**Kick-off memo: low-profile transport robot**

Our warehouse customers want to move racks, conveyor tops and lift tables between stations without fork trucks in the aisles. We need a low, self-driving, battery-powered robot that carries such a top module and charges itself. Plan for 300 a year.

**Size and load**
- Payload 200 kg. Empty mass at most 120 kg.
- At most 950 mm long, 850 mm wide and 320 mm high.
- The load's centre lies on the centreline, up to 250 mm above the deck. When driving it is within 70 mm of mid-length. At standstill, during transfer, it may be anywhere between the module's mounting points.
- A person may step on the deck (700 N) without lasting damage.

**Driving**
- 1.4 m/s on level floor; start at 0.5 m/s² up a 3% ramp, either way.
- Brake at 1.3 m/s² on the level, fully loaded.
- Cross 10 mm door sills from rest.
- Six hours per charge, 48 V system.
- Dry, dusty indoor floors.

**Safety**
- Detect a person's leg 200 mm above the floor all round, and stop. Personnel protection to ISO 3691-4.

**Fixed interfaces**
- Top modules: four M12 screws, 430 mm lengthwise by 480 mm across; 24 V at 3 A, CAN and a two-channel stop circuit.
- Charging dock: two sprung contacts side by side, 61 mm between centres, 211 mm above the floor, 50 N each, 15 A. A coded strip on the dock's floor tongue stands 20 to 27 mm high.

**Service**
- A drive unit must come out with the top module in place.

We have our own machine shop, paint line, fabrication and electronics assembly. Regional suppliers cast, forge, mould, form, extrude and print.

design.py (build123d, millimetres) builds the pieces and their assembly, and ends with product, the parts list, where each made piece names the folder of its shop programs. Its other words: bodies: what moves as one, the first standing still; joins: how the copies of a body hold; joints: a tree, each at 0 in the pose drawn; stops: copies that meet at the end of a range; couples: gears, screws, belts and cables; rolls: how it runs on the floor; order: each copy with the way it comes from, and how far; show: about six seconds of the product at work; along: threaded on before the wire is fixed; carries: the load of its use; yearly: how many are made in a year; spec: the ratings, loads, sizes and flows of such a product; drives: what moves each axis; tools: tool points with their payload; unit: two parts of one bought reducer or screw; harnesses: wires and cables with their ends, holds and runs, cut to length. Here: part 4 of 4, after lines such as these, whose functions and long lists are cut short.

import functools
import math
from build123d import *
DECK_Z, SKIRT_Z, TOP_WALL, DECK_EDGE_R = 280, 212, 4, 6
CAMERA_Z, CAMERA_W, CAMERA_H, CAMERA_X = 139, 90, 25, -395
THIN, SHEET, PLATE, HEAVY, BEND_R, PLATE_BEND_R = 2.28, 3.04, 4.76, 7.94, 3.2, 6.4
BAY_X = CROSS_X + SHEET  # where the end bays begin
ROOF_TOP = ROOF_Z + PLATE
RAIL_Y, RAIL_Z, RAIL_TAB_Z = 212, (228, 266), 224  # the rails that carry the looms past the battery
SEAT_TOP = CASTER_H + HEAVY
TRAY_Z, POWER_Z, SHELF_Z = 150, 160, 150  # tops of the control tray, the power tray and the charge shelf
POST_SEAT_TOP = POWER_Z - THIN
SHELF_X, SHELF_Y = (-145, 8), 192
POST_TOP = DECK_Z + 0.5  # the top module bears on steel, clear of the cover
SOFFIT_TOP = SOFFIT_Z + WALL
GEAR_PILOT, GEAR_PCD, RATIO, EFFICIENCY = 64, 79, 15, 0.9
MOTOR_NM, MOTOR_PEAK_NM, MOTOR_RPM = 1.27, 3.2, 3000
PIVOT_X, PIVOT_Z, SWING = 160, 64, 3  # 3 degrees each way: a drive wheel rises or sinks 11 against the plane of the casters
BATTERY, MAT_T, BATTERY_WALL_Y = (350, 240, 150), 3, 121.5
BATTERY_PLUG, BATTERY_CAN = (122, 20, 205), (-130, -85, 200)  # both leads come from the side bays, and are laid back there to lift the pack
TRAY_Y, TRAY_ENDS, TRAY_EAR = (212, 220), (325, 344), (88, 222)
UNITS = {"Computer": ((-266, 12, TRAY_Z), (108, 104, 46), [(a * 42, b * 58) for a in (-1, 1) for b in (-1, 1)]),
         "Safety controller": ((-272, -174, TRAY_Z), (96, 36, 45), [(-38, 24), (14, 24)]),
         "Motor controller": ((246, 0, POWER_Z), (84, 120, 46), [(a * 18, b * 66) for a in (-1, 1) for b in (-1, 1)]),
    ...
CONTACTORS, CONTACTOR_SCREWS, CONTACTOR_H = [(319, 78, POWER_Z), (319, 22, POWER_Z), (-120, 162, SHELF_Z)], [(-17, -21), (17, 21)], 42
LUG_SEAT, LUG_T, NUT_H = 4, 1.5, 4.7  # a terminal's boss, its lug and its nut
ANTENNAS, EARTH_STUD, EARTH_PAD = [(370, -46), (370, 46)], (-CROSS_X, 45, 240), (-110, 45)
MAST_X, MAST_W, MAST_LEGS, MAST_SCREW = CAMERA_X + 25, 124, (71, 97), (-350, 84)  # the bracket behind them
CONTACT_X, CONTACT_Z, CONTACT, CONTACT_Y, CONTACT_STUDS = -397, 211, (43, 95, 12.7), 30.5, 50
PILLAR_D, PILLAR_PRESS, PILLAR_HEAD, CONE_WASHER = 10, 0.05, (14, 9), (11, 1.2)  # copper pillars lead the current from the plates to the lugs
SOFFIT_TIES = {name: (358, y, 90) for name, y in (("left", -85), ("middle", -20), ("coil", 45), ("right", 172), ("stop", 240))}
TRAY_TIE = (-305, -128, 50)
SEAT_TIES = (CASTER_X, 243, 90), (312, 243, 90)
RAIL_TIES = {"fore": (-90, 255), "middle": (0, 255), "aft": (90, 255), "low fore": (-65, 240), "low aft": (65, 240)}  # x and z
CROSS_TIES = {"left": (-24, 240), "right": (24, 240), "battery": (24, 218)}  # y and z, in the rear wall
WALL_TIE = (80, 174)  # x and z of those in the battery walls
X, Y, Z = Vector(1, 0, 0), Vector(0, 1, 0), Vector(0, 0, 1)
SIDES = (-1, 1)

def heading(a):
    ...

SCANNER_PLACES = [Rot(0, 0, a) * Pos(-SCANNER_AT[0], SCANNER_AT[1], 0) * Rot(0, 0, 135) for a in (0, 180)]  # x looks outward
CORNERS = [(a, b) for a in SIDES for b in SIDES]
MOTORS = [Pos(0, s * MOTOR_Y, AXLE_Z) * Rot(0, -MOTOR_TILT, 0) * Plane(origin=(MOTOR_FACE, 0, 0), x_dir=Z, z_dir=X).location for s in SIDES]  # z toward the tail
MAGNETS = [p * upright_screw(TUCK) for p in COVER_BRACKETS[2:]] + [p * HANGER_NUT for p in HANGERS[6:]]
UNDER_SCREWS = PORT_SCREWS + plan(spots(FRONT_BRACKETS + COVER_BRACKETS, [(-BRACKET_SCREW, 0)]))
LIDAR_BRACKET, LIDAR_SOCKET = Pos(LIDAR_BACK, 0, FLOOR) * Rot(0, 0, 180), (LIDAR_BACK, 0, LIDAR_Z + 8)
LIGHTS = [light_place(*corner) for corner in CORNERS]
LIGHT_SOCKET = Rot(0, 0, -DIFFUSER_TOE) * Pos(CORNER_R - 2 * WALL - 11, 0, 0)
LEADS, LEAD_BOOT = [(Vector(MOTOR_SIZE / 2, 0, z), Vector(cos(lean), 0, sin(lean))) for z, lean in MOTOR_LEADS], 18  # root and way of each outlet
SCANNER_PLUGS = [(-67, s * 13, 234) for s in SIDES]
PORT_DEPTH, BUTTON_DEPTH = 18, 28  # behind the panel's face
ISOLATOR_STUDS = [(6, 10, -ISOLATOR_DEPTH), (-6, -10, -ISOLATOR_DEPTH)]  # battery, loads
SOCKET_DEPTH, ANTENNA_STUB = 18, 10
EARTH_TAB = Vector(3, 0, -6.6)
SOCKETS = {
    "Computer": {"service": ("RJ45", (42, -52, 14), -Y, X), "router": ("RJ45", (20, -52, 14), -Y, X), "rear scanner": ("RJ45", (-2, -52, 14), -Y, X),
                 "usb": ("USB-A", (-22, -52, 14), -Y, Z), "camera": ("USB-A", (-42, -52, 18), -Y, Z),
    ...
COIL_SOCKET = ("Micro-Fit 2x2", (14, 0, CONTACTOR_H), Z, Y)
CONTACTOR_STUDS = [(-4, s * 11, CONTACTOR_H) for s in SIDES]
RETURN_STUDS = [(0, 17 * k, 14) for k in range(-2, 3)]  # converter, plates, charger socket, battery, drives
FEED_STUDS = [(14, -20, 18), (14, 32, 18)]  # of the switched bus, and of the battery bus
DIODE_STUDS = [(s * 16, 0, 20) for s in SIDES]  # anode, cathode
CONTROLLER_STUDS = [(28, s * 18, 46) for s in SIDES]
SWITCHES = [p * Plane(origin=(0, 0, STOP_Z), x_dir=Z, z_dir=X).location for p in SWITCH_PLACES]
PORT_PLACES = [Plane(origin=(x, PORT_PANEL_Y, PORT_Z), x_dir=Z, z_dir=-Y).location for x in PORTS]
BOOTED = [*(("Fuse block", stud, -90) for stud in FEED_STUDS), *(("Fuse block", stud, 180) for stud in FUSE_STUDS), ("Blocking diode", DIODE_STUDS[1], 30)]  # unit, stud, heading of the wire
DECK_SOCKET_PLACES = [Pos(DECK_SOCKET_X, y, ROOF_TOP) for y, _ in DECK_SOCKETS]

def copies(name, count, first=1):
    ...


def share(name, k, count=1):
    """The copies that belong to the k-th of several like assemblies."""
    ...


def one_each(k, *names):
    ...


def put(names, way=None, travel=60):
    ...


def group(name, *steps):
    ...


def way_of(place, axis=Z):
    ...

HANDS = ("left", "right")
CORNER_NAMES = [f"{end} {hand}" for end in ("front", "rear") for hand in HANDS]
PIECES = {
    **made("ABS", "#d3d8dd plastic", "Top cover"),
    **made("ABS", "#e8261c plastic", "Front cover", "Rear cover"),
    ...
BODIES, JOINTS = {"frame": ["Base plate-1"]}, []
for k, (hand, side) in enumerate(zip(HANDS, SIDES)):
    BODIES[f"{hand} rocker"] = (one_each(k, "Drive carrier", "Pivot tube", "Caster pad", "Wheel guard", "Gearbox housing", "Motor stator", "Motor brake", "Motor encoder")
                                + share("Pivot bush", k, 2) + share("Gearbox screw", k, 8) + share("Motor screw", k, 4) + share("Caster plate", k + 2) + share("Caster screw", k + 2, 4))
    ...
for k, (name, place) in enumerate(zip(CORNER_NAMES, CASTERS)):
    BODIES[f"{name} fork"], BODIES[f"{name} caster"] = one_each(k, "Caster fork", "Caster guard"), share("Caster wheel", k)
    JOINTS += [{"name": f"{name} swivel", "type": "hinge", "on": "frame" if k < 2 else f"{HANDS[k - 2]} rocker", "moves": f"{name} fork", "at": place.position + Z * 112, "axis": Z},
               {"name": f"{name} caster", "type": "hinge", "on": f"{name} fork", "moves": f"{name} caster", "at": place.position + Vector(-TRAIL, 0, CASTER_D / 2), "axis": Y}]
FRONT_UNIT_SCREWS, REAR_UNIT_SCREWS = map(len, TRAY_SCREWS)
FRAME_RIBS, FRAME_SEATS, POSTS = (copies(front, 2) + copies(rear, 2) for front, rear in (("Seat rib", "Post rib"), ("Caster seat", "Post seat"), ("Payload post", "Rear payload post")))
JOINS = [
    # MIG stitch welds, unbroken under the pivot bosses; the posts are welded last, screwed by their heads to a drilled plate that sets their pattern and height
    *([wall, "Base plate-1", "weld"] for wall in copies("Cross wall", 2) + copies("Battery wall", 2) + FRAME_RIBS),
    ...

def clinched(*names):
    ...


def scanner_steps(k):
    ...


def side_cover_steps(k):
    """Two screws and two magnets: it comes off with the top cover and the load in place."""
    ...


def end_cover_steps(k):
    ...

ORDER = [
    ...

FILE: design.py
    group("control tray", put(clinched("Control tray-1")), put(copies("Board standoff", 4), -Z, 30),
          put(["Computer-1", "Safety controller-1", "Interface board-1"], Z, 100), put(copies("Unit screw", FRONT_UNIT_SCREWS) + copies("Board screw", 4), Z, 100)),
    group("power tray", put(clinched("Power tray-1")),
          put(["Motor controller-1", "Router-1", "Return bar-1", "Fuse block-1", "Precharge resistor-1", "Precharge relay-1", *copies("Contactor", 2)], Z, 100),
          put(copies("Unit screw", REAR_UNIT_SCREWS, FRONT_UNIT_SCREWS + 1), Z, 100)),
    put("@control tray", -X, 220), put(copies("Tray screw", 2), -X), {"put": ["@power tray"], "path": [[0, 0, 5], [220, 0, 0]]}, put(copies("Tray screw", 2, 3), X),
    group("tail", put(clinched("Tail beam-1")), put("Charger socket-1", X), put("Panel nut-7", -X), put("Isolator-1", -X), put("Panel nut-8", X), put("Isolator knob-1", X),
          put("Rear soffit-1", -Z), put(copies("Soffit screw", 4), -Z, 20)),
    put(copies("Tail pillar", 2), Z, 120), put(copies("Pillar foot screw", 2), -Z, 150), put("@tail", Z), put(copies("Pillar head screw", 2), Z, 20),
    put("@charging block", -X, 80), put(copies("Front bracket screw", 2), -Z, 20),
    group("ports", put(clinched("Port bracket-1")), put(["USB port-1", "Ethernet port-1", "Brake switch-1"], -Y), put(["Reset switch-1", "Reset button-1"], -Y), put(copies("Panel nut", 4), Y)),
    put("@ports", -Y, 90), *(put(clinched(*one_each(k, "Front cover bracket", "Cover bracket"), *share("Cover bracket", k + 1, 2)), Y * s) for k, s in enumerate(SIDES)),
    put(copies("Bracket screw", len(UNDER_SCREWS)), -Z, 20), *(put(share("Cover magnet", k), way_of(place), 20) for k, place in enumerate(MAGNETS[:4])),
    put(copies("Battery mat", 2), Z, 240), *(put(f"Battery buffer-{k + 1}", X * -end) for k, end in enumerate(SIDES)), put("Battery-1", Z, 240),
    group("retainer", put("Battery retainer-1"), put("Retainer pad-1", -Z)), put("@retainer", Z, 90), put(copies("Retainer screw", 4), Z, 90),
    put(copies("Plate nut", 2, 3), X, 20), put(copies("Terminal boot", len(BOOTED)), Z, 100), {"put": ["Isolator boot-1"], "path": [[-22, 0, 0], [0, 0, 60]]},
    group("deck", put("Deck plate-1"), put(copies("Deck standoff", 4), -Z), put(clinched(*copies("Switch bracket", 2), *copies("Cover hanger", 8)), -Z),
          put(copies("Switch bracket screw", 4) + copies("Hanger screw", 8), Z), put(share("Cover magnet", 2, 2), -X, 20),
          *(step for k in range(2) for step in (put(one_each(k, "Stop switch", "Stop button"), way_of(SWITCHES[k])), put(f"Panel nut-{k + 5}", -way_of(SWITCHES[k])))),
          put(["Deck power socket-1", "Deck data socket-1", "Deck stop socket-1", *copies("Antenna", 2), *copies("Deck pad", 4)], Z), put(copies("Socket nut", 3), -Z)),
    put("@deck", Z, 80), put(copies("Deck plate screw", 12) + copies("Front bracket screw", 2, 3), Z, 20),
    *end_cover_steps(1), *scanner_steps(0), *scanner_steps(1), *end_cover_steps(0), *side_cover_steps(0), *side_cover_steps(1), put(copies("Port cap", 2), -Y),
    put("Battery hatch-1", Z), put(copies("Hatch screw", 4), Z, 20),
    group("top", put("Top cover-1"), put("Earth pad-1", -Z, 80)), put("@top", Z, 90), put(copies("Deck screw", 4), Z, 20), put("Port cap-3", X),
]


# ---- Wiring. The looms are laid, bolted and tied in the open frame, with the battery unplugged; its plug is mated last, through the hatch.
# Nothing is tied to the deck plate: it parts from the frame at the deck plug, the two stop buttons, the antennas and the scanners.

FRAME_OPEN, DECK_BUILT, DECK_ON, ALL_WIRED = "Retainer screw-4", "Socket nut-3", "Deck plate screw-12", "Port cap-2"


def end_at(on, by, at, out, **more):
    return {"on": on, "by": by, "at": Vector(at), "out": Vector(out).normalized(), **more}


def plug(unit, name, **more):
    by, at, out, row = SOCKETS[unit][name]
    return end_at(f"{unit}-1", by, Vector(UNITS[unit][0]) + at, out, row=row, **more)


def coil(k):
    by, at, out, row = COIL_SOCKET
    return end_at(f"Contactor-{k + 1}", by, Vector(CONTACTORS[k]) + at, out, row=row, keyed=f"label K{k + 1}")


def lug(unit, stud, out):
    return end_at(f"{unit}-1", "ring M5", Vector(UNITS[unit][0]) + stud + Z * LUG_SEAT, out, row=Z)


def contactor_lug(k, side, out, layer=0):
    return end_at(f"Contactor-{k + 1}", "ring M5", Vector(CONTACTORS[k]) + CONTACTOR_STUDS[side > 0] + Z * (LUG_SEAT + layer * LUG_T / 2), out, row=Z)


def resistor_lead(side):
    at, (_, length, height), _ = UNITS["Precharge resistor"]
    return end_at("Precharge resistor-1", "lead", Vector(at) + Vector(0, side * (length / 2 - 4), height), Z, row=Y)


def booted_lug(k):
    unit, stud, turn = BOOTED[k]
    return lug(unit, stud, heading(turn))


def fuse_lug(k):
    return booted_lug(len(FEED_STUDS) + k)


def relay_terminal(side):
    at, (length, _, height), _ = UNITS["Precharge relay"]
    return end_at("Precharge relay-1", "ferrule", Vector(at) + Vector(length / 2, side * 5, height / 2), X, row=Y)


def isolator_lug(k, side, layer=0):
    return end_at("Isolator-1", "ring M5", (SWITCHES[2] * Pos(ISOLATOR_STUDS[k])).position - X * (LUG_SEAT + layer * LUG_T / 2), Y * side, row=-X)


def plate_lug(side, out):
    return end_at(f"Plate stud-{3 - side}", "ring M5", (MAST_X + PILLAR_HEAD[1], side * CONTACT_Y, CONTACT_Z + CONTACT_STUDS / 2), out, row=X)


def behind(on, by, place, depth, **more):
    """The back of a panel part."""
    return end_at(on, by, (place * Pos(0, 0, -depth)).position, -way_of(place), row=way_of(place, X), **more)


def header(ref):
    return {"board": "Interface board-1", "ref": ref}


def light(k):
    place = LIGHTS[k] * LIGHT_SOCKET
    return end_at(f"LED strip-{k + 1}", "JST XH 2", place.position, -way_of(place, X), row=way_of(place, Y))


def scanner_plug(k, j, by):
    return end_at(f"Scanner housing-{k + 1}", by, (SCANNER_PLACES[k] * Pos(SCANNER_PLUGS[j])).position, -way_of(SCANNER_PLACES[k], X), keyed="A and D coding",
                  after=f"Scanner bracket screw-{2 * k + 2}")


def aerial(k):
    return behind(f"Antenna-{k + 1}", "SMA", Pos(*ANTENNAS[k], ROOF_TOP), ANTENNA_STUB, after=DECK_ON)


def stop_plug(k):
    return behind(f"Stop switch-{k + 1}", "Micro-Fit 2x2", SWITCHES[k], BUTTON_DEPTH, after=DECK_ON)


def deck_plug(side, mates, **more):
    """One half of the pair between deck and frame, under the front hand hole."""
    return {"by": "Micro-Fit 2x7", "at": DECK_PLUG, "out": Y * side, "row": X, "mates": mates, "after": DECK_ON, **more}


def rail_tie(k, name, bundle):
    x, z = RAIL_TIES[name]
    return {"tie": f"Loom rail-{k + 1}", "at": [x, SIDES[k] * (RAIL_Y - (SHEET + bundle) / 2 - 0.3), z], "along": X}


def cross_tie(k, name, bundle):
    y, z = CROSS_TIES[name]
    return {"tie": f"Cross wall-{k + 1}", "at": [SIDES[k] * (BAY_X + bundle / 2 + 0.3), y, z], "along": Y}


def soffit_tie(name, bundle):
    x, y, turn = SOFFIT_TIES[name]
    return {"tie": "Rear soffit-1", "at": [x, y, SOFFIT_TOP + bundle / 2 + 0.3], "along": heading(turn)}


def tray_tie(bundle):
    x, y, turn = TRAY_TIE
    return {"tie": "Control tray-1", "at": [x, y, TRAY_Z + bundle / 2 + 0.3], "along": heading(turn)}


def taped(on, at, way):
    return {"by": "tape", "on": on, "at": at, "along": way}


def seat_tie(k):
    (a, b), (x, y, turn) = CORNERS[k], SEAT_TIES[k // 2]
    return {"tie": FRAME_SEATS[k], "at": [a * x, b * y, (SEAT_TOP, POST_SEAT_TOP)[k // 2] + 1.8], "along": heading(turn)}


def wall_tie(k):
    return {"tie": f"Battery wall-{k + 1}", "at": [-WALL_TIE[0], SIDES[k] * (BATTERY_WALL_Y + SHEET + 2.8), WALL_TIE[1]], "along": X}


def breakout(at, way):
    return {"at": at, "along": Vector(way).normalized()}


def braid(*via):
    return {"via": via, "cover": "braid"}


def wires(first, second, size, amps, *rows):
    """Each row: net, the pin at each end, colour."""
    return [[net, f"{first}.{a}", f"{second}.{b}", f"{size} {colour}", amps] for net, a, b, colour in rows]


def harness(name, ends, runs, holds=None, after=FRAME_OPEN, **conductors):
    return {"name": name, "after": after, "ends": ends, "holds": holds or {}, "runs": runs, **conductors}


def jumper(name, net, colour, circuit, first, second, *way):
    return harness(name, {"a": first, "b": second}, [["a", *way, "b"]], wires=wires("a", "b", *circuit, (net, 1, 1, colour)))


def patch(kind, d, first="a", second="b", **more):
    return {"kind": kind, "d": d, "from": first, "to": second, **more}


def scanner_cable(first, second, k):
    cores = zip(("24V", "0V", "OSSD_A", "OSSD_B", "FIELD_A1", "FIELD_A2", "FIELD_B1", "FIELD_B2"), ("brown", "blue", "white", "green", "yellow", "grey", "pink", "red"))
    return patch("8x0.14 cable", SCANNER_D, first, second, cores=[[f"SCAN{k}_{net}", str(j + 1), str(j + 1), colour, 0.2 if j < 2 else 0.02] for j, (net, colour) in enumerate(cores)])


def stop_wires(first, pins, second, name):
    return wires(first, second, "AWG24", 0.02, *((f"{name}_{net}", pin, k + 1, colour) for k, (pin, net, colour) in enumerate(zip(pins, ("T1", "IN1", "T2", "IN2"), ("yellow", "orange") * 2))))


def motor_harnesses(k):
    hand, s = HANDS[k], SIDES[k]
    power, encoder, speed = (end_at(f"Motor stator-{k + 1}", "lead", (MOTORS[k] * Pos(root + way * LEAD_BOOT)).position, way_of(MOTORS[k], way), row=Y, pitch=1) for root, way in LEADS)
    cores = lambda *rows: [[f"{hand[0].upper()}_{net}", str(j + 1), str(j + 1), colour, amps] for j, (net, colour, amps) in enumerate(rows)]
    leaves, runs, holds = SPEED_ROUTES[k]
    return [harness(f"{hand.title()} motor", {"a": power, "b": plug("Motor controller", f"{hand} motor")},
                    [["a", 290, (125, s * 182, 208), (190, s * 182, 210), (245, s * 152, 200), "b"]],
                    cables=[patch("6x1.5 screened robot cable", 10, cores=cores(("U", "brown", 10), ("V", "black", 10), ("W", "grey", 10), ("FRAME", "green-yellow", 0),
                                                                                ("BRAKE+", "red", 0.3), ("BRAKE-", "white", 0.3)))]),
            harness(f"{hand.title()} encoder", {"a": encoder, "b": plug("Motor controller", f"{hand} encoder")},
                    [["a", 250, (135, s * 172, 198), (190, s * 173, 201), (228, s * 140, 188), "b"]],
                    cables=[patch("6x0.14 screened robot cable", 5, cores=cores(("5V", "red", 0.1), ("0V", "blue", 0.1), ("CLOCK+", "green", 0), ("CLOCK-", "yellow", 0),
                                                                                ("DATA+", "grey", 0), ("DATA-", "pink", 0)))]),
            harness(f"{hand.title()} speed", {"a": speed, "b": plug("Safety controller", f"{hand} speed", exit=leaves, keyed=f"label {hand}")}, runs, holds,
                    cables=[patch("6x0.14 screened robot cable", 5, cores=cores(("SAFE_5V", "red", 0.1), ("SAFE_0V", "blue", 0.1), ("SIN+", "green", 0), ("SIN-", "yellow", 0),
                                                                                ("COS+", "grey", 0), ("COS-", "pink", 0)))])]


# Wire and amps without end of the 48 V circuits
BATTERY_WIRE, DRIVE_WIRE, DOCK_WIRE, INLET_WIRE, CONVERTER_WIRE, PRECHARGE_WIRE = ("10 mm2 silicone", 24), ("6 mm2 silicone", 20), ("6 mm2 silicone", 15), ("1.5 mm2", 8), ("1.5 mm2", 4.5), ("1.5 mm2 silicone", 2.4)
LAN_D, SCANNER_D = 4.2, 4.9
DECK_PLUG = (-282, -25, 232)
# The deck plug from pin 1 on: net, end and pin on the frame, socket and pin on the deck, wire, amps
DECK_PINS = [("+24V_MODULE", "relay.6", "power.1", "AWG20 red", 3), ("GND", "board.22", "power.3", "AWG20 black", 3),
             ("GND", "board.23", "data.3", "AWG24 black", 0.05), ("CAN_H", "board.15", "data.4", "AWG24 yellow", 0.05), ("CAN_L", "board.16", "data.5", "AWG24 green", 0.05),
             *((net, f"relay.{pin}", f"stop.{k + 1}", f"AWG24 {colour}", 0.1) for k, (net, pin, colour) in enumerate((
                 ("DECK_T1", 4, "yellow"), ("DECK_IN1", 9, "orange"), ("DECK_T2", 5, "white"), ("DECK_IN2", 10, "brown"),
                 ("MODULE_13", 2, "grey"), ("MODULE_14", 7, "pink"), ("MODULE_23", 3, "blue"), ("MODULE_24", 8, "red"))))]
SPEED_ROUTES = [(X, [["a", 165, (5, -176, 182), "wall"], ["wall", 180, (-140, -170, 200), (-192, -183, 208), "b"]], {"wall": wall_tie(0)}),
                (Y, [["a", 170, (10, 165, 195), "wall"], ["wall", 330, (-140, 130, 215), (-192, 132, 229), (-222, 100, 212), (-210, 40, 205), "cross"], ["cross", 145, (-205, -80, 206), (-232, -125, 210), "b"]],
                 {"wall": wall_tie(1), "cross": taped("Cross wall-1", (-BAY_X - 2.7, -34, 205), Y)})]
can_pair = lambda first, a, second, b: wires(first, second, "AWG24", 0.05, ("CAN_H", a, b, "yellow"), ("CAN_L", a + 1, b + 1, "green"))
light_wires = lambda plus, minus, k: wires("board", f"light {k}", "AWG24", 0.1, ("+24V_AUX", plus, 1, "red"), (f"LIGHT{k}", minus, 2, "white"))

# Rails
#   48 V, the pack's 40 A fuse: battery > SB50 plug > the fuse block's battery bus, and > isolator > its switched bus; all returns meet on the return bar.
#     Both chargers land on the battery bus and every load hangs on the switched one: with the isolator off the robot is dead, and a cable still charges it.
#   48 V drives, 30 A fuse: > contactors 1 and 2 in series > motor controller; 20 A without end, 45 A for seconds.
#   48 V precharge, 1 A fuse: > precharge relay > 22 ohm > the link between the contactors. Relay and contactor 2 close first (2.4 A, gone in 0.2 s); contactor 1
#     follows after 0.5 s, and the relay opens. Its break contact lies in the contactors' mirror loop, and the fuse keeps the 25 W resistor to 22 W without end.
#   48 V from the dock, 20 A fuse: plates > contactor 3, which the board closes only in the dock > blocking diode, which keeps the battery off the plates even then; 15 A.
#   48 V from a cable charger, 10 A fuse: rear socket; it wakes a flat pack and, with the isolator on, powers the brake release; 8 A.
#   24 V, 8 A: converter (10 A fuse) > interface board, which fuses computer, drive logic with router, and deck socket at 3 A each, its own loads at 1 A,
#     and the safety controller with its scanners at 2 A, which their 0.14 mm2 cores and M12 plugs bear.
#   5 V 1 A and 3.3 V: made on the board, for the low lidar and the logic.
# Drivers and inputs
#   Motors (10 A, 25 A peak) and their brakes: motor controller, motor cables. Encoders: SSI to the motor controller, encoder cables; sin/cos to the safety controller, speed cables.
#   Scanners: the safety controller picks the slow, fast or reverse field by speed and direction, over two antivalent pairs in each scanner cable.
#     It picks the dock field only under 0.1 m/s and while both channels of the dock sensor (own cable) read the dock's coded strip, which spans the last 150 mm.
#     Two channels report a breach; it then calls for a ramp (SS1), watches it, and takes both STO inputs away at rest, when the brakes close. The contactors stay in.
#   Stop buttons and deck stop loop: two channels each. The same stop, after which both drive contactors drop; the safety controller's relay
#     cuts the deck's 24 V and opens two contacts on the deck stop socket for the top module.
#   Charger socket's pilot contact: safety controller, control loom. A plug in the socket, or a broken wire, holds STO off and the contactors open.
#   Reset and brake release buttons: safety controller, service harness. It passes the release to the motor controller, which opens the brakes from its 24 V.
#   Lights, sounder and charging contactor: low-side switches on the board. Low lidar: the board's serial port.
#   Board, computer, battery, motor controller and deck data socket (pins to CiA 303-1) share one CAN bus, terminated in computer and motor controller.
#   Camera: USB; scanners' data, router and service port: Ethernet to the computer.
HARNESSES = [
    harness("Battery lead", {"battery": end_at("Battery-1", "SB50", BATTERY_PLUG, Y, row=X, after=ALL_WIRED), "isolator": isolator_lug(0, -1), "return": lug("Return bar", RETURN_STUDS[3], -X)},
            [["battery", 285, (128, 102, 214), (160, 135, 226), (192, 138, 227.7), (224, 118, 220), (212, 70, 218), "wall"], ["wall", 78, (210, -8, 221), "fork"],
             ["fork", 150, (310, -40, 242), (346, -52, 247), "isolator"], ["fork", 105, (285, -38, 224), (299, -45, 200), "return"]],
            {"wall": cross_tie(1, "battery", 13), "fork": breakout((245, -22, 228), (1, -0.3, 0))},
            wires=wires("battery", "isolator", *BATTERY_WIRE, ("BAT+", 1, 1, "red")) + wires("battery", "return", *BATTERY_WIRE, ("BAT-", 2, 1, "black"))),
    jumper("Fuse feed", "48V", "red", BATTERY_WIRE, isolator_lug(1, 1), booted_lug(0), 135, (352, 72, 233), (338, 100, 208)),
    jumper("Charge feed", "BAT+", "red", BATTERY_WIRE, isolator_lug(0, 1, 1), booted_lug(1), 210, (352, 70, 248), (334, 120, 226), (334, 156, 198)),
    jumper("Contactor feed", "48V_FUSED", "red", DRIVE_WIRE, fuse_lug(0), contactor_lug(0, 1, (-1, 0.3, 0)), 72, (279, 110, 197)),
    jumper("Contactor link", "48V_LINK", "red", DRIVE_WIRE, contactor_lug(0, -1, -Y), contactor_lug(1, 1, Y), 12),
    jumper("Precharge feed", "48V_PRECHARGE", "red", PRECHARGE_WIRE, fuse_lug(1), relay_terminal(1), 80, (280, 152, 176), (287, 178, 170)),
    jumper("Resistor feed", "48V_RESISTOR", "red", PRECHARGE_WIRE, resistor_lead(1), relay_terminal(-1), 105, (268, 120, 184), (266, 148, 168), (280, 168, 165)),
    jumper("Precharge link", "48V_LINK", "red", PRECHARGE_WIRE, resistor_lead(-1), contactor_lug(0, -1, -X, 1), 56, (285, 73, 201)),
    jumper("Controller feed", "48V_DRIVE", "red", DRIVE_WIRE, contactor_lug(1, -1, (-6, 1, 0)), lug("Motor controller", CONTROLLER_STUDS[1], (6, -1, 0)), 20),
    jumper("Controller return", "BAT-", "black", DRIVE_WIRE, lug("Motor controller", CONTROLLER_STUDS[0], X), lug("Return bar", RETURN_STUDS[4], (-1, 0.4, 0)), 60, (302, -20, 195)),
    jumper("Diode link", "DOCK+", "red", DOCK_WIRE, contactor_lug(2, 1, (1, 1, 0)), lug("Blocking diode", DIODE_STUDS[0], (-1, 0.6, 0)), 66, (-92, 188, 188)),
    harness("Charge and converter",
            {"converter fuse": fuse_lug(2), "dock fuse": fuse_lug(3), "inlet fuse": fuse_lug(4),
             "converter return": lug("Return bar", RETURN_STUDS[0], -X), "dock return": lug("Return bar", RETURN_STUDS[1], -X), "inlet return": lug("Return bar", RETURN_STUDS[2], (-1, -0.3, 0)),
             "inlet": behind("Charger socket-1", "screw", SWITCHES[3] * Pos(0, -4), PORT_DEPTH, pitch=7), "converter": plug("Converter", "in"),
             "diode": booted_lug(-1), "contactor": contactor_lug(2, -1, -X), "plus plate": plate_lug(1, Y), "minus plate": plate_lug(-1, (0, 1, -1))},
            [["converter return", 49, "returns"], ["dock return", 47, "returns"], ["inlet return", 52, "returns"], braid("returns", 140, (235, -82, 238), "left"), braid("left", 49, "right"),
             braid("right", 145, (222, 80, 244), (238, 122, 243), "rear"),
             ["dock fuse", 57, "fuses"], ["converter fuse", 58, "fuses"], ["inlet fuse", 65, "fuses"], braid("inlet", 150, (335, 120, 246), (295, 160, 228), "fuses"), braid("fuses", 60, "rear"),
             braid("rear", 175, (192, 138, 240.7), (135, 175, 244), "aft"), ["aft", 115, (28, 196, 215), "diode"], braid("aft", 132, "fore"),
             ["fore", 130, (-115, 204, 210), "shelf"], ["shelf", 70, (-130, 184, 120), "converter"], ["fore", 140, (-130, 180, 242), "drop"], ["drop", 58, "contactor"],
             braid("drop", 180, (-196, 140, 236), (-260, 124, 244), "front"), ["front", 56, "plus plate"], ["front", 130, (-336, 25, 218), "minus plate"]],
            {"returns": breakout((278, -84, 200), (-1, 0.1, 1)), "left": cross_tie(1, "left", 9), "right": cross_tie(1, "right", 9), "fuses": breakout((262, 164, 224), (-1, -0.5, 0.5)),
             "rear": breakout((215, 138, 240.7), -X), "aft": rail_tie(1, "low aft", 11.5), "fore": rail_tie(1, "low fore", 9),
             "shelf": taped("Charge shelf-1", (-120, SHELF_Y + 3.2, SHELF_Z - PLATE / 2), Z), "drop": breakout((-175, 141, 234), -X), "front": breakout((-332, 88, 238), (-0.5, -1, 0))},
            wires=[*wires("dock fuse", "diode", *DOCK_WIRE, ("48V_DOCK", 1, 1, "red")), *wires("contactor", "plus plate", *DOCK_WIRE, ("PLATE+", 1, 1, "red")),
                   *wires("dock return", "minus plate", *DOCK_WIRE, ("BAT-", 1, 1, "black")),
                   *wires("inlet fuse", "inlet", *INLET_WIRE, ("48V_INLET", 1, 1, "red")), *wires("inlet return", "inlet", *INLET_WIRE, ("BAT-", 1, 2, "black")),
                   *wires("converter fuse", "converter", *CONVERTER_WIRE, ("48V_CONVERTER", 1, 1, "red")), *wires("converter return", "converter", *CONVERTER_WIRE, ("BAT-", 1, 2, "black"))]),
    *motor_harnesses(0), *motor_harnesses(1),
    harness("Board supply", {"converter": plug("Converter", "out"), "coil": coil(2), "sounder": plug("Sounder", "in"), "inlet": header("J1"), "outputs": header("J2")},
            [["converter", 70, "bay"], ["sounder", 130, (-160, 245, 110), "bay"], braid("bay", 57, "duct"), ["coil", 105, (-120, 168, 228), "duct"], braid("duct", 25, "top"),
             ["top", 32, "inlet"], ["top", 75, (-219, 152, 204), "outputs"]],
            {"bay": breakout((-162, 194, 155), Z), "duct": breakout((-178, 181, 205), -X), "top": breakout((-203, 179, 206), -X)},
            wires=[*wires("converter", "inlet", "AWG16", 5.5, ("+24V", 1, 1, "red"), ("GND", 2, 2, "black")),
                   *wires("outputs", "coil", "AWG24", 0.13, ("+24V_AUX", 1, 1, "red"), ("CHARGE", 2, 2, "blue"), ("CHARGE_ON", 3, 3, "grey"), ("GND", 6, 4, "black")),
                   *wires("outputs", "sounder", "AWG24", 0.05, ("+24V_AUX", 4, 1, "red"), ("SOUND", 5, 2, "blue"))]),
    harness("Control",
            {"board": header("J3"), "safety": plug("Safety controller", "io"), "relay": plug("Safety controller", "deck"), "drive": plug("Motor controller", "io"),
             "router": plug("Router", "supply"), "coil 1": coil(0), "coil 2": coil(1), "precharge": plug("Precharge relay", "coil", keyed="label K4"),
             "battery": end_at("Battery-1", "M12 5", BATTERY_CAN, Z, row=X, exit=-Y), "stop": stop_plug(1), "deck": deck_plug(-1, "Deck.plug"),
             "pilot": behind("Charger socket-1", "screw", SWITCHES[3] * Pos(0, 6), PORT_DEPTH, pitch=4), **{f"light {k + 1}": light(k) for k in (0, 2, 3)}},

            [braid("board", 145, (-238, 100, 218), (-212, 62, 238), "first"), braid("first", 49, "second"), braid("second", 100, (-222, -68, 252), "front"),
             braid("deck", 95, (-262, -68, 246), "front"), braid("front", 115, (-285, -158, 232), "safety"), ["front", 135, (-262, -170, 240), (-284, -183, 226), "relay"],
             ["front", 150, (-250, -192, 222), "case"], ["case", 80, (-284, -215, 156), "seat 1"], ["seat 1", 120, (-275, -280, 130), "light 1"],
             braid("front", 90, (-220, -130, 241), (-192, -133, 239), "pack"), {"via": ["pack", 80, (-142, -128, 234), "battery"], "cover": "twisted"}, braid("pack", 120, (-135, -175, 253), "fore"),
             braid("fore", 92, "middle"), braid("middle", 92, "aft"), braid("aft", 175, (140, -172, 253), (192, -133, 239), "rear"),
             ["rear", 115, (252, -105, 234), (243, -62, 236), "drive"], ["rear", 100, (285, -140, 225), "router"], ["rear", 145, (272, -140, 205), "tray 3"], ["tray 3", 75, (286, -220, 163), "seat 3"], ["seat 3", 120, (300, -295, 142), "light 3"],
             braid("rear", 160, (300, -120, 242), (346, -110, 228), "third"), braid("third", 68, "fourth"), ["fourth", 65, (341, 8, 226), "coil 2"], braid("fourth", 68, "coils"), ["coils", 55, (341, 68, 224), "coil 1"],
             ["coils", 70, (368, 82, 230), "pilot"], braid("coils", 132, "fifth"), ["fifth", 140, (338, 195, 222), (285, 204, 212), "precharge"],
             braid("fifth", 72, "sixth"), braid("sixth", 85, (332, 272, 232), "stop"), ["sixth", 145, (328, 258, 222), (306, 226, 195), "seat 4"], ["seat 4", 120, (300, 295, 142), "light 4"]],
            {"first": cross_tie(0, "right", 9.5), "second": cross_tie(0, "left", 9.5), "front": breakout((-238, -105, 252), (0, -1, -0.4)), "pack": breakout((-172, -135, 241), (1, -0.3, 0.1)),
             **{tie: rail_tie(0, tie, 10) for tie in ("fore", "middle", "aft")}, "rear": breakout((228, -130, 240), X),
             "third": soffit_tie("left", 7), "fourth": soffit_tie("middle", 7), "coils": soffit_tie("coil", 7), "fifth": soffit_tie("right", 6), "sixth": soffit_tie("stop", 5),
             "case": taped("Safety controller-1", (-275, -194, 182), Z), "tray 3": taped("Power tray-1", (262, -195, POWER_Z + 1.8), Y), **{f"seat {k + 1}": seat_tie(k) for k in (0, 2, 3)}},
            wires=[*wires("board", "safety", "AWG22", 0.8, ("+24V_SAFE", 9, 1, "red"), ("GND", 19, 13, "black")),
                   *wires("board", "safety", "AWG24", 0.01, ("FIELD_OK", 1, 2, "violet"), ("STOP_OK", 2, 14, "grey")),
                   *wires("board", "drive", "AWG22", 0.8, ("+24V_DRIVE", 10, 1, "red"), ("GND", 20, 7, "black")), *can_pair("board", 13, "drive", 2),
                   *wires("board", "router", "AWG22", 0.2, ("+24V_DRIVE", 11, 1, "red"), ("GND", 21, 2, "black")),
                   *wires("board", "relay", "AWG20", 3, ("+24V_DECK", 12, 1, "red")),
                   *([net, frame, f"deck.{k + 1}", wire, amps] for k, (net, frame, _, wire, amps) in enumerate(DECK_PINS)),
                   *can_pair("board", 17, "battery", 4), *wires("board", "battery", "AWG24", 0.05, ("GND", 24, 3, "black")),
                   *light_wires(6, 3, 1), *light_wires(7, 4, 3), *light_wires(8, 5, 4),
                   *wires("safety", "drive", "AWG24", 0.02, ("STO_A", 3, 4, "orange"), ("STO_B", 15, 10, "orange"), ("SS1_A", 4, 5, "white"), ("SS1_B", 16, 11, "white")),
                   *(w for k in (1, 2) for w in wires("safety", f"coil {k}", "AWG24", 0.13, (f"K{k}+", 3 + 2 * k, 1, "brown"), (f"K{k}-", 15 + 2 * k, 2, "blue"))),
                   *wires("safety", "precharge", "AWG24", 0.05, ("K4+", 11, 1, "brown"), ("K4-", 23, 2, "blue"), ("MIRROR_TEST", 6, 3, "grey")),
                   *wires("precharge", "coil 1", "AWG24", 0.02, ("MIRROR_K4", 4, 3, "grey")), *wires("coil 1", "coil 2", "AWG24", 0.02, ("MIRROR_K1", 4, 3, "grey")),
                   *wires("safety", "coil 2", "AWG24", 0.02, ("ALL_OPEN", 18, 4, "violet")), *wires("safety", "drive", "AWG24", 0.02, ("RELEASE", 8, 6, "brown")),
                   *stop_wires("safety", (9, 21, 10, 22), "stop", "REAR"), *wires("safety", "pilot", "AWG24", 0.02, ("PILOT_TEST", 12, 1, "white"), ("NO_CHARGER", 24, 2, "violet"))]),
    harness("Deck",  # the sockets' leads are threaded through plate and nuts, and pinned into their plug on the bench
            {"plug": deck_plug(1, "Control.deck", fitted_in_place=True),
             **{name: behind(f"Deck {name} socket-1", "lead", place, SOCKET_DEPTH, pitch=1.6) for name, place in zip(("power", "data", "stop"), DECK_SOCKET_PLACES)}},
            [["power", 50, (-226, 28, 236), "fork"], ["data", 55, (-226, 6, 234), "fork"], ["stop", 80, (-226, -14, 228), "fork"], braid("fork", 60, (-276, 10, 232), "plug")],
            {"fork": breakout((-250, 18, 232), -X)}, after=DECK_BUILT, wires=[[net, f"plug.{k + 1}", socket, wire, amps] for k, (net, _, socket, wire, amps) in enumerate(DECK_PINS)]),
    harness("Front stop", {"safety": plug("Safety controller", "stop"), "stop": stop_plug(0)},
            [braid("safety", 145, (-310, -205, 232), (-320, -265, 238), "stop")], wires=stop_wires("safety", (1, 2, 3, 4), "stop", "FRONT")),
    harness("Dock sensor", {"a": end_at("Dock sensor-1", "lead", Vector(UNITS["Dock sensor"][0]) + Z * UNITS["Dock sensor"][1][2], Z, row=Y, pitch=1), "b": plug("Safety controller", "dock")},
            [["a", 145, (-318, -48, 122), "seat"], ["seat", 95, (-350, -152, 160), "b"]], {"seat": taped("Caster seat-1", (-338, -108, SEAT_TOP + 2.3), Y)},
            cables=[patch("4x0.25 cable", 4, cores=[[f"DOCK_{net}", str(k + 1), str(k + 1), colour, 0.05] for k, (net, colour) in enumerate((("24V", "brown"), ("OSSD_A", "white"), ("0V", "blue"), ("OSSD_B", "black")))])]),
    harness("Front right light", {"board": header("J6"), "light 2": light(1)}, [["board", 100, (-295, 210, 185), (-286, 226, 155), "seat"], ["seat", 120, (-275, 280, 130), "light 2"]],
            {"seat": seat_tie(1)}, wires=light_wires(1, 2, 2)),
    harness("Computer supply", {"board": header("J4"), "computer": plug("Computer", "supply")}, [{"via": ["board", 75, (-302, 100, 198), "computer"], "cover": "twisted"}],
            wires=wires("board", "computer", "AWG22", 1.1, ("+24V_PC", 1, 1, "red"), ("GND", 3, 3, "black")) + wires("board", "computer", "AWG24", 0.05, ("CAN_H", 2, 2, "yellow"), ("CAN_L", 4, 4, "green"))),
    harness("Low lidar", {"board": header("J5"), "lidar": end_at("Low lidar-1", "JST GH 4", LIDAR_SOCKET, X, row=Y)},
            [["board", 135, (-328, 115, 185), (-355, 65, 170), "mast"], ["mast", 115, (-338, 18, 72), "lidar"]], {"mast": taped("Front bracket-1", (MAST_X + SHEET + 2, 50, 135), Z)},
            wires=wires("board", "lidar", "AWG26", 0.2, ("+5V", 1, 1, "red"), ("GND", 2, 2, "black"), ("LIDAR_TX", 3, 3, "white"), ("LIDAR_RX", 4, 4, "green"))),
    harness("Service", {"port": behind("Ethernet port-1", "RJ45", PORT_PLACES[1], PORT_DEPTH), "brake": behind("Brake switch-1", "screw", PORT_PLACES[2], BUTTON_DEPTH, pitch=6),
                        "reset": behind("Reset switch-1", "screw", PORT_PLACES[3], BUTTON_DEPTH, pitch=6), "safety": plug("Safety controller", "buttons"), "computer": plug("Computer", "service")},
            [["reset", 60, (-120, -270, 148), "buttons"], ["brake", 30, "buttons"], ["buttons", 55, "bay"], ["port", 80, "bay"], ["bay", 72, (-172, -184, 203), "tray"],
             ["tray", 100, (-215, -195, 222), (-245, -192, 226), "safety"], ["tray", 135, (-214, -150, 190), (-222, -105, 168), "computer"]],
            {"buttons": breakout((-150, -258, 150), (-0.6, 1, 0.4)), "bay": breakout((-160, -215, 178), (0, 1, 1)), "tray": breakout((-197, -176, 206), (-1, 0.5, 0))},
            wires=wires("safety", "brake", "AWG24", 0.02, ("RELEASE_T", 1, 1, "grey"), ("RELEASE_IN", 3, 2, "white")) + wires("safety", "reset", "AWG24", 0.02, ("RESET_T", 2, 1, "blue"), ("RESET_IN", 4, 2, "violet")),
            cables=[patch("Cat6", LAN_D, "port", "computer")]),
    harness("Service USB", {"a": behind("USB port-1", "USB-A", PORT_PLACES[0], PORT_DEPTH, exit=-X), "b": plug("Computer", "usb")},
            [["a", 150, (-305, -262, 146), "seat"], ["seat", 100, (-331, -165, 153), "tray"], ["tray", 72, "b"]], {"seat": taped("Caster seat-1", (-335, -212, SEAT_TOP + 2.3), Y), "tray": tray_tie(4)},
            cables=[patch("USB cable", 4, amps=0.5)]),
    harness("Camera", {"a": end_at("Camera-1", "USB-C", (MAST_X, 0, CAMERA_Z), X, row=Y), "b": plug("Computer", "camera")},
            [["a", 45, "tray"], ["tray", 135, (-346, -78, 158), (-330, -100, 164), "b"]], {"tray": taped("Control tray-1", (-TRAY_ENDS[0] - 2.2, -30, TRAY_Z - 2), Y)}, cables=[patch("USB cable", 3.6, amps=0.4)]),
    harness("Front scanner data", {"a": scanner_plug(0, 1, "M12 4"), "b": plug("Computer", "front scanner")}, [["a", 165, (-273, 185, 224), (-277, 120, 188), "b"]], cables=[patch("Cat6", LAN_D)]),
    harness("Front scanner", {"a": scanner_plug(0, 0, "M12 8"), "b": plug("Safety controller", "front scanner")},
            [["a", 220, (-250, 195, 230), (-282, 125, 216), "right"], ["right", 90, "left"], ["left", 130, (-300, -102, 198), "b"]],
            {name: taped("Computer-1", Vector(UNITS["Computer"][0]) + Vector(-50, s * 44, UNITS["Computer"][1][2] + 2.7), Y) for name, s in zip(HANDS, SIDES)}, cables=[scanner_cable("a", "b", 1)]),
    harness("Rear data", {"scanner": scanner_plug(1, 0, "M12 8"), "scanner data": scanner_plug(1, 1, "M12 4"), "router": plug("Router", "lan"),
                          "safety": plug("Safety controller", "rear scanner"), "scanner port": plug("Computer", "rear scanner"), "router port": plug("Computer", "router")},
            [["scanner", 125, (248, -185, 232), "rear"], ["scanner data", 120, (260, -175, 232), "rear"], ["router", 120, (280, -168, 242), "rear"],
             braid("rear", 170, (192, -144, 231), (130, -180, 236), "aft"), braid("aft", 132, "fore"), braid("fore", 175, (-130, -180, 236), (-192, -144, 231), "front"),
             ["front", 69, (-250, -157, 226), "safety"], ["front", 140, (-262, -120, 200), "scanner port"], ["front", 120, (-243, -118, 200), "router port"]],
            {"rear": breakout((212, -145, 231), -X), **{tie: rail_tie(0, f"low {tie}", 10) for tie in ("aft", "fore")}, "front": breakout((-215, -144, 229), -X)},
            cables=[scanner_cable("scanner", "safety", 2), patch("Cat6", LAN_D, "scanner data", "scanner port"), patch("Cat6", LAN_D, "router", "router port")]),
    harness("Left aerial", {"a": plug("Router", "aerial 1"), "b": aerial(0)}, [["a", 165, (334, -128, 240), (366, -98, 240), (370, -66, 226), "b"]], cables=[patch("coax", 2.5)]),
    harness("Right aerial", {"a": plug("Router", "aerial 2"), "b": aerial(1)}, [["a", 120, (342, -182, 232), (368, -165, 226), "left"], ["left", 96, "middle"], ["middle", 100, (371, 32, 223), "b"]],
            {name: taped("Rear soffit-1", (371, y, SOFFIT_TOP + 1.5), Y) for name, y in (("left", -125), ("middle", -32))}, cables=[patch("coax", 2.5)]),
    harness("Bonding lead", {"a": end_at("Earth stud-1", "ring M5", Vector(EARTH_STUD) + X * LUG_SEAT, -Y, row=X), "b": end_at("Earth pad-1", "spade 4.8", Vector(*EARTH_PAD, DECK_Z - TOP_WALL) + EARTH_TAB, X, row=Y)},
            [["a", 210, (-165, -5, 242), (-100, -5, 250), (-68, 22, 262), "b"]], after=DECK_ON, wires=wires("a", "b", "1 mm2", 0, ("FRAME", 1, 1, "green-yellow"))),  # a free loop, so that the cover lifts far enough to unplug it
]

PAYLOAD_KG = 200
SWIVELS = [f"{name} swivel" for name in CORNER_NAMES]

product = {
    "name": "Low-profile warehouse transport robot, 200 kg",
    "yearly": 300,
    "pieces": PIECES,
    "bodies": BODIES,
    "joins": JOINS,
    "joints": JOINTS,
    "stops": [{"joint": f"{hand} suspension", "at": at, "between": [f"Drive carrier-{k + 1}", bump]}
              for k, hand in enumerate(HANDS) for at, bump in zip((SWING, -SWING), share("Bump pad", k, 2))],
    "couples": [{"follows": f"{hand} rotor", "drive": f"{hand} wheel", "ratio": RATIO * SIDES[k], "between": one_each(k, "Gearbox input", "Gearbox output"), "unit": True} for k, hand in enumerate(HANDS)],
    "drives": [{"joint": f"{hand} wheel", "by": one_each(k, "Motor stator", "Motor rotor"), "rated": round(MOTOR_NM * RATIO * EFFICIENCY), "peak": round(MOTOR_PEAK_NM * RATIO * EFFICIENCY),
                "speed": MOTOR_RPM * 6 / RATIO, "brake": True} for k, hand in enumerate(HANDS)],
    "rolls": {"along": [1, 0, 0], "wheels": [[f"{hand} wheel", f"Tyre-{k + 1}"] for k, hand in enumerate(HANDS)] + [[f"{name} caster", f"Caster wheel-{k + 1}"] for k, name in enumerate(CORNER_NAMES)]},
    "tools": [{"on": "Deck plate-1", "at": [0, 0, POST_TOP], "payload_kg": PAYLOAD_KG}],  # the top module stands on the four posts that pass through this plate
    "carries": [{"on": POSTS, "newtons": round(PAYLOAD_KG * 9.81)}],
    "harnesses": HARNESSES,
    "order": ORDER,
    "show": [{"light": True, "seconds": 0.4},
             {"move": {"roll": 700}, "seconds": 2.2},
             {"move": {"roll": 550, **dict.fromkeys(SWIVELS, 180)}, "seconds": 1},
             {"move": {"roll": -150}, "seconds": 1.6},
             {"move": {"roll": 0, **dict.fromkeys(SWIVELS, 360)}, "seconds": 1}],
    "spec": {"grams": 100000, "size": [850, 761, 287], "volts": 48, "run_hours": 6},
}
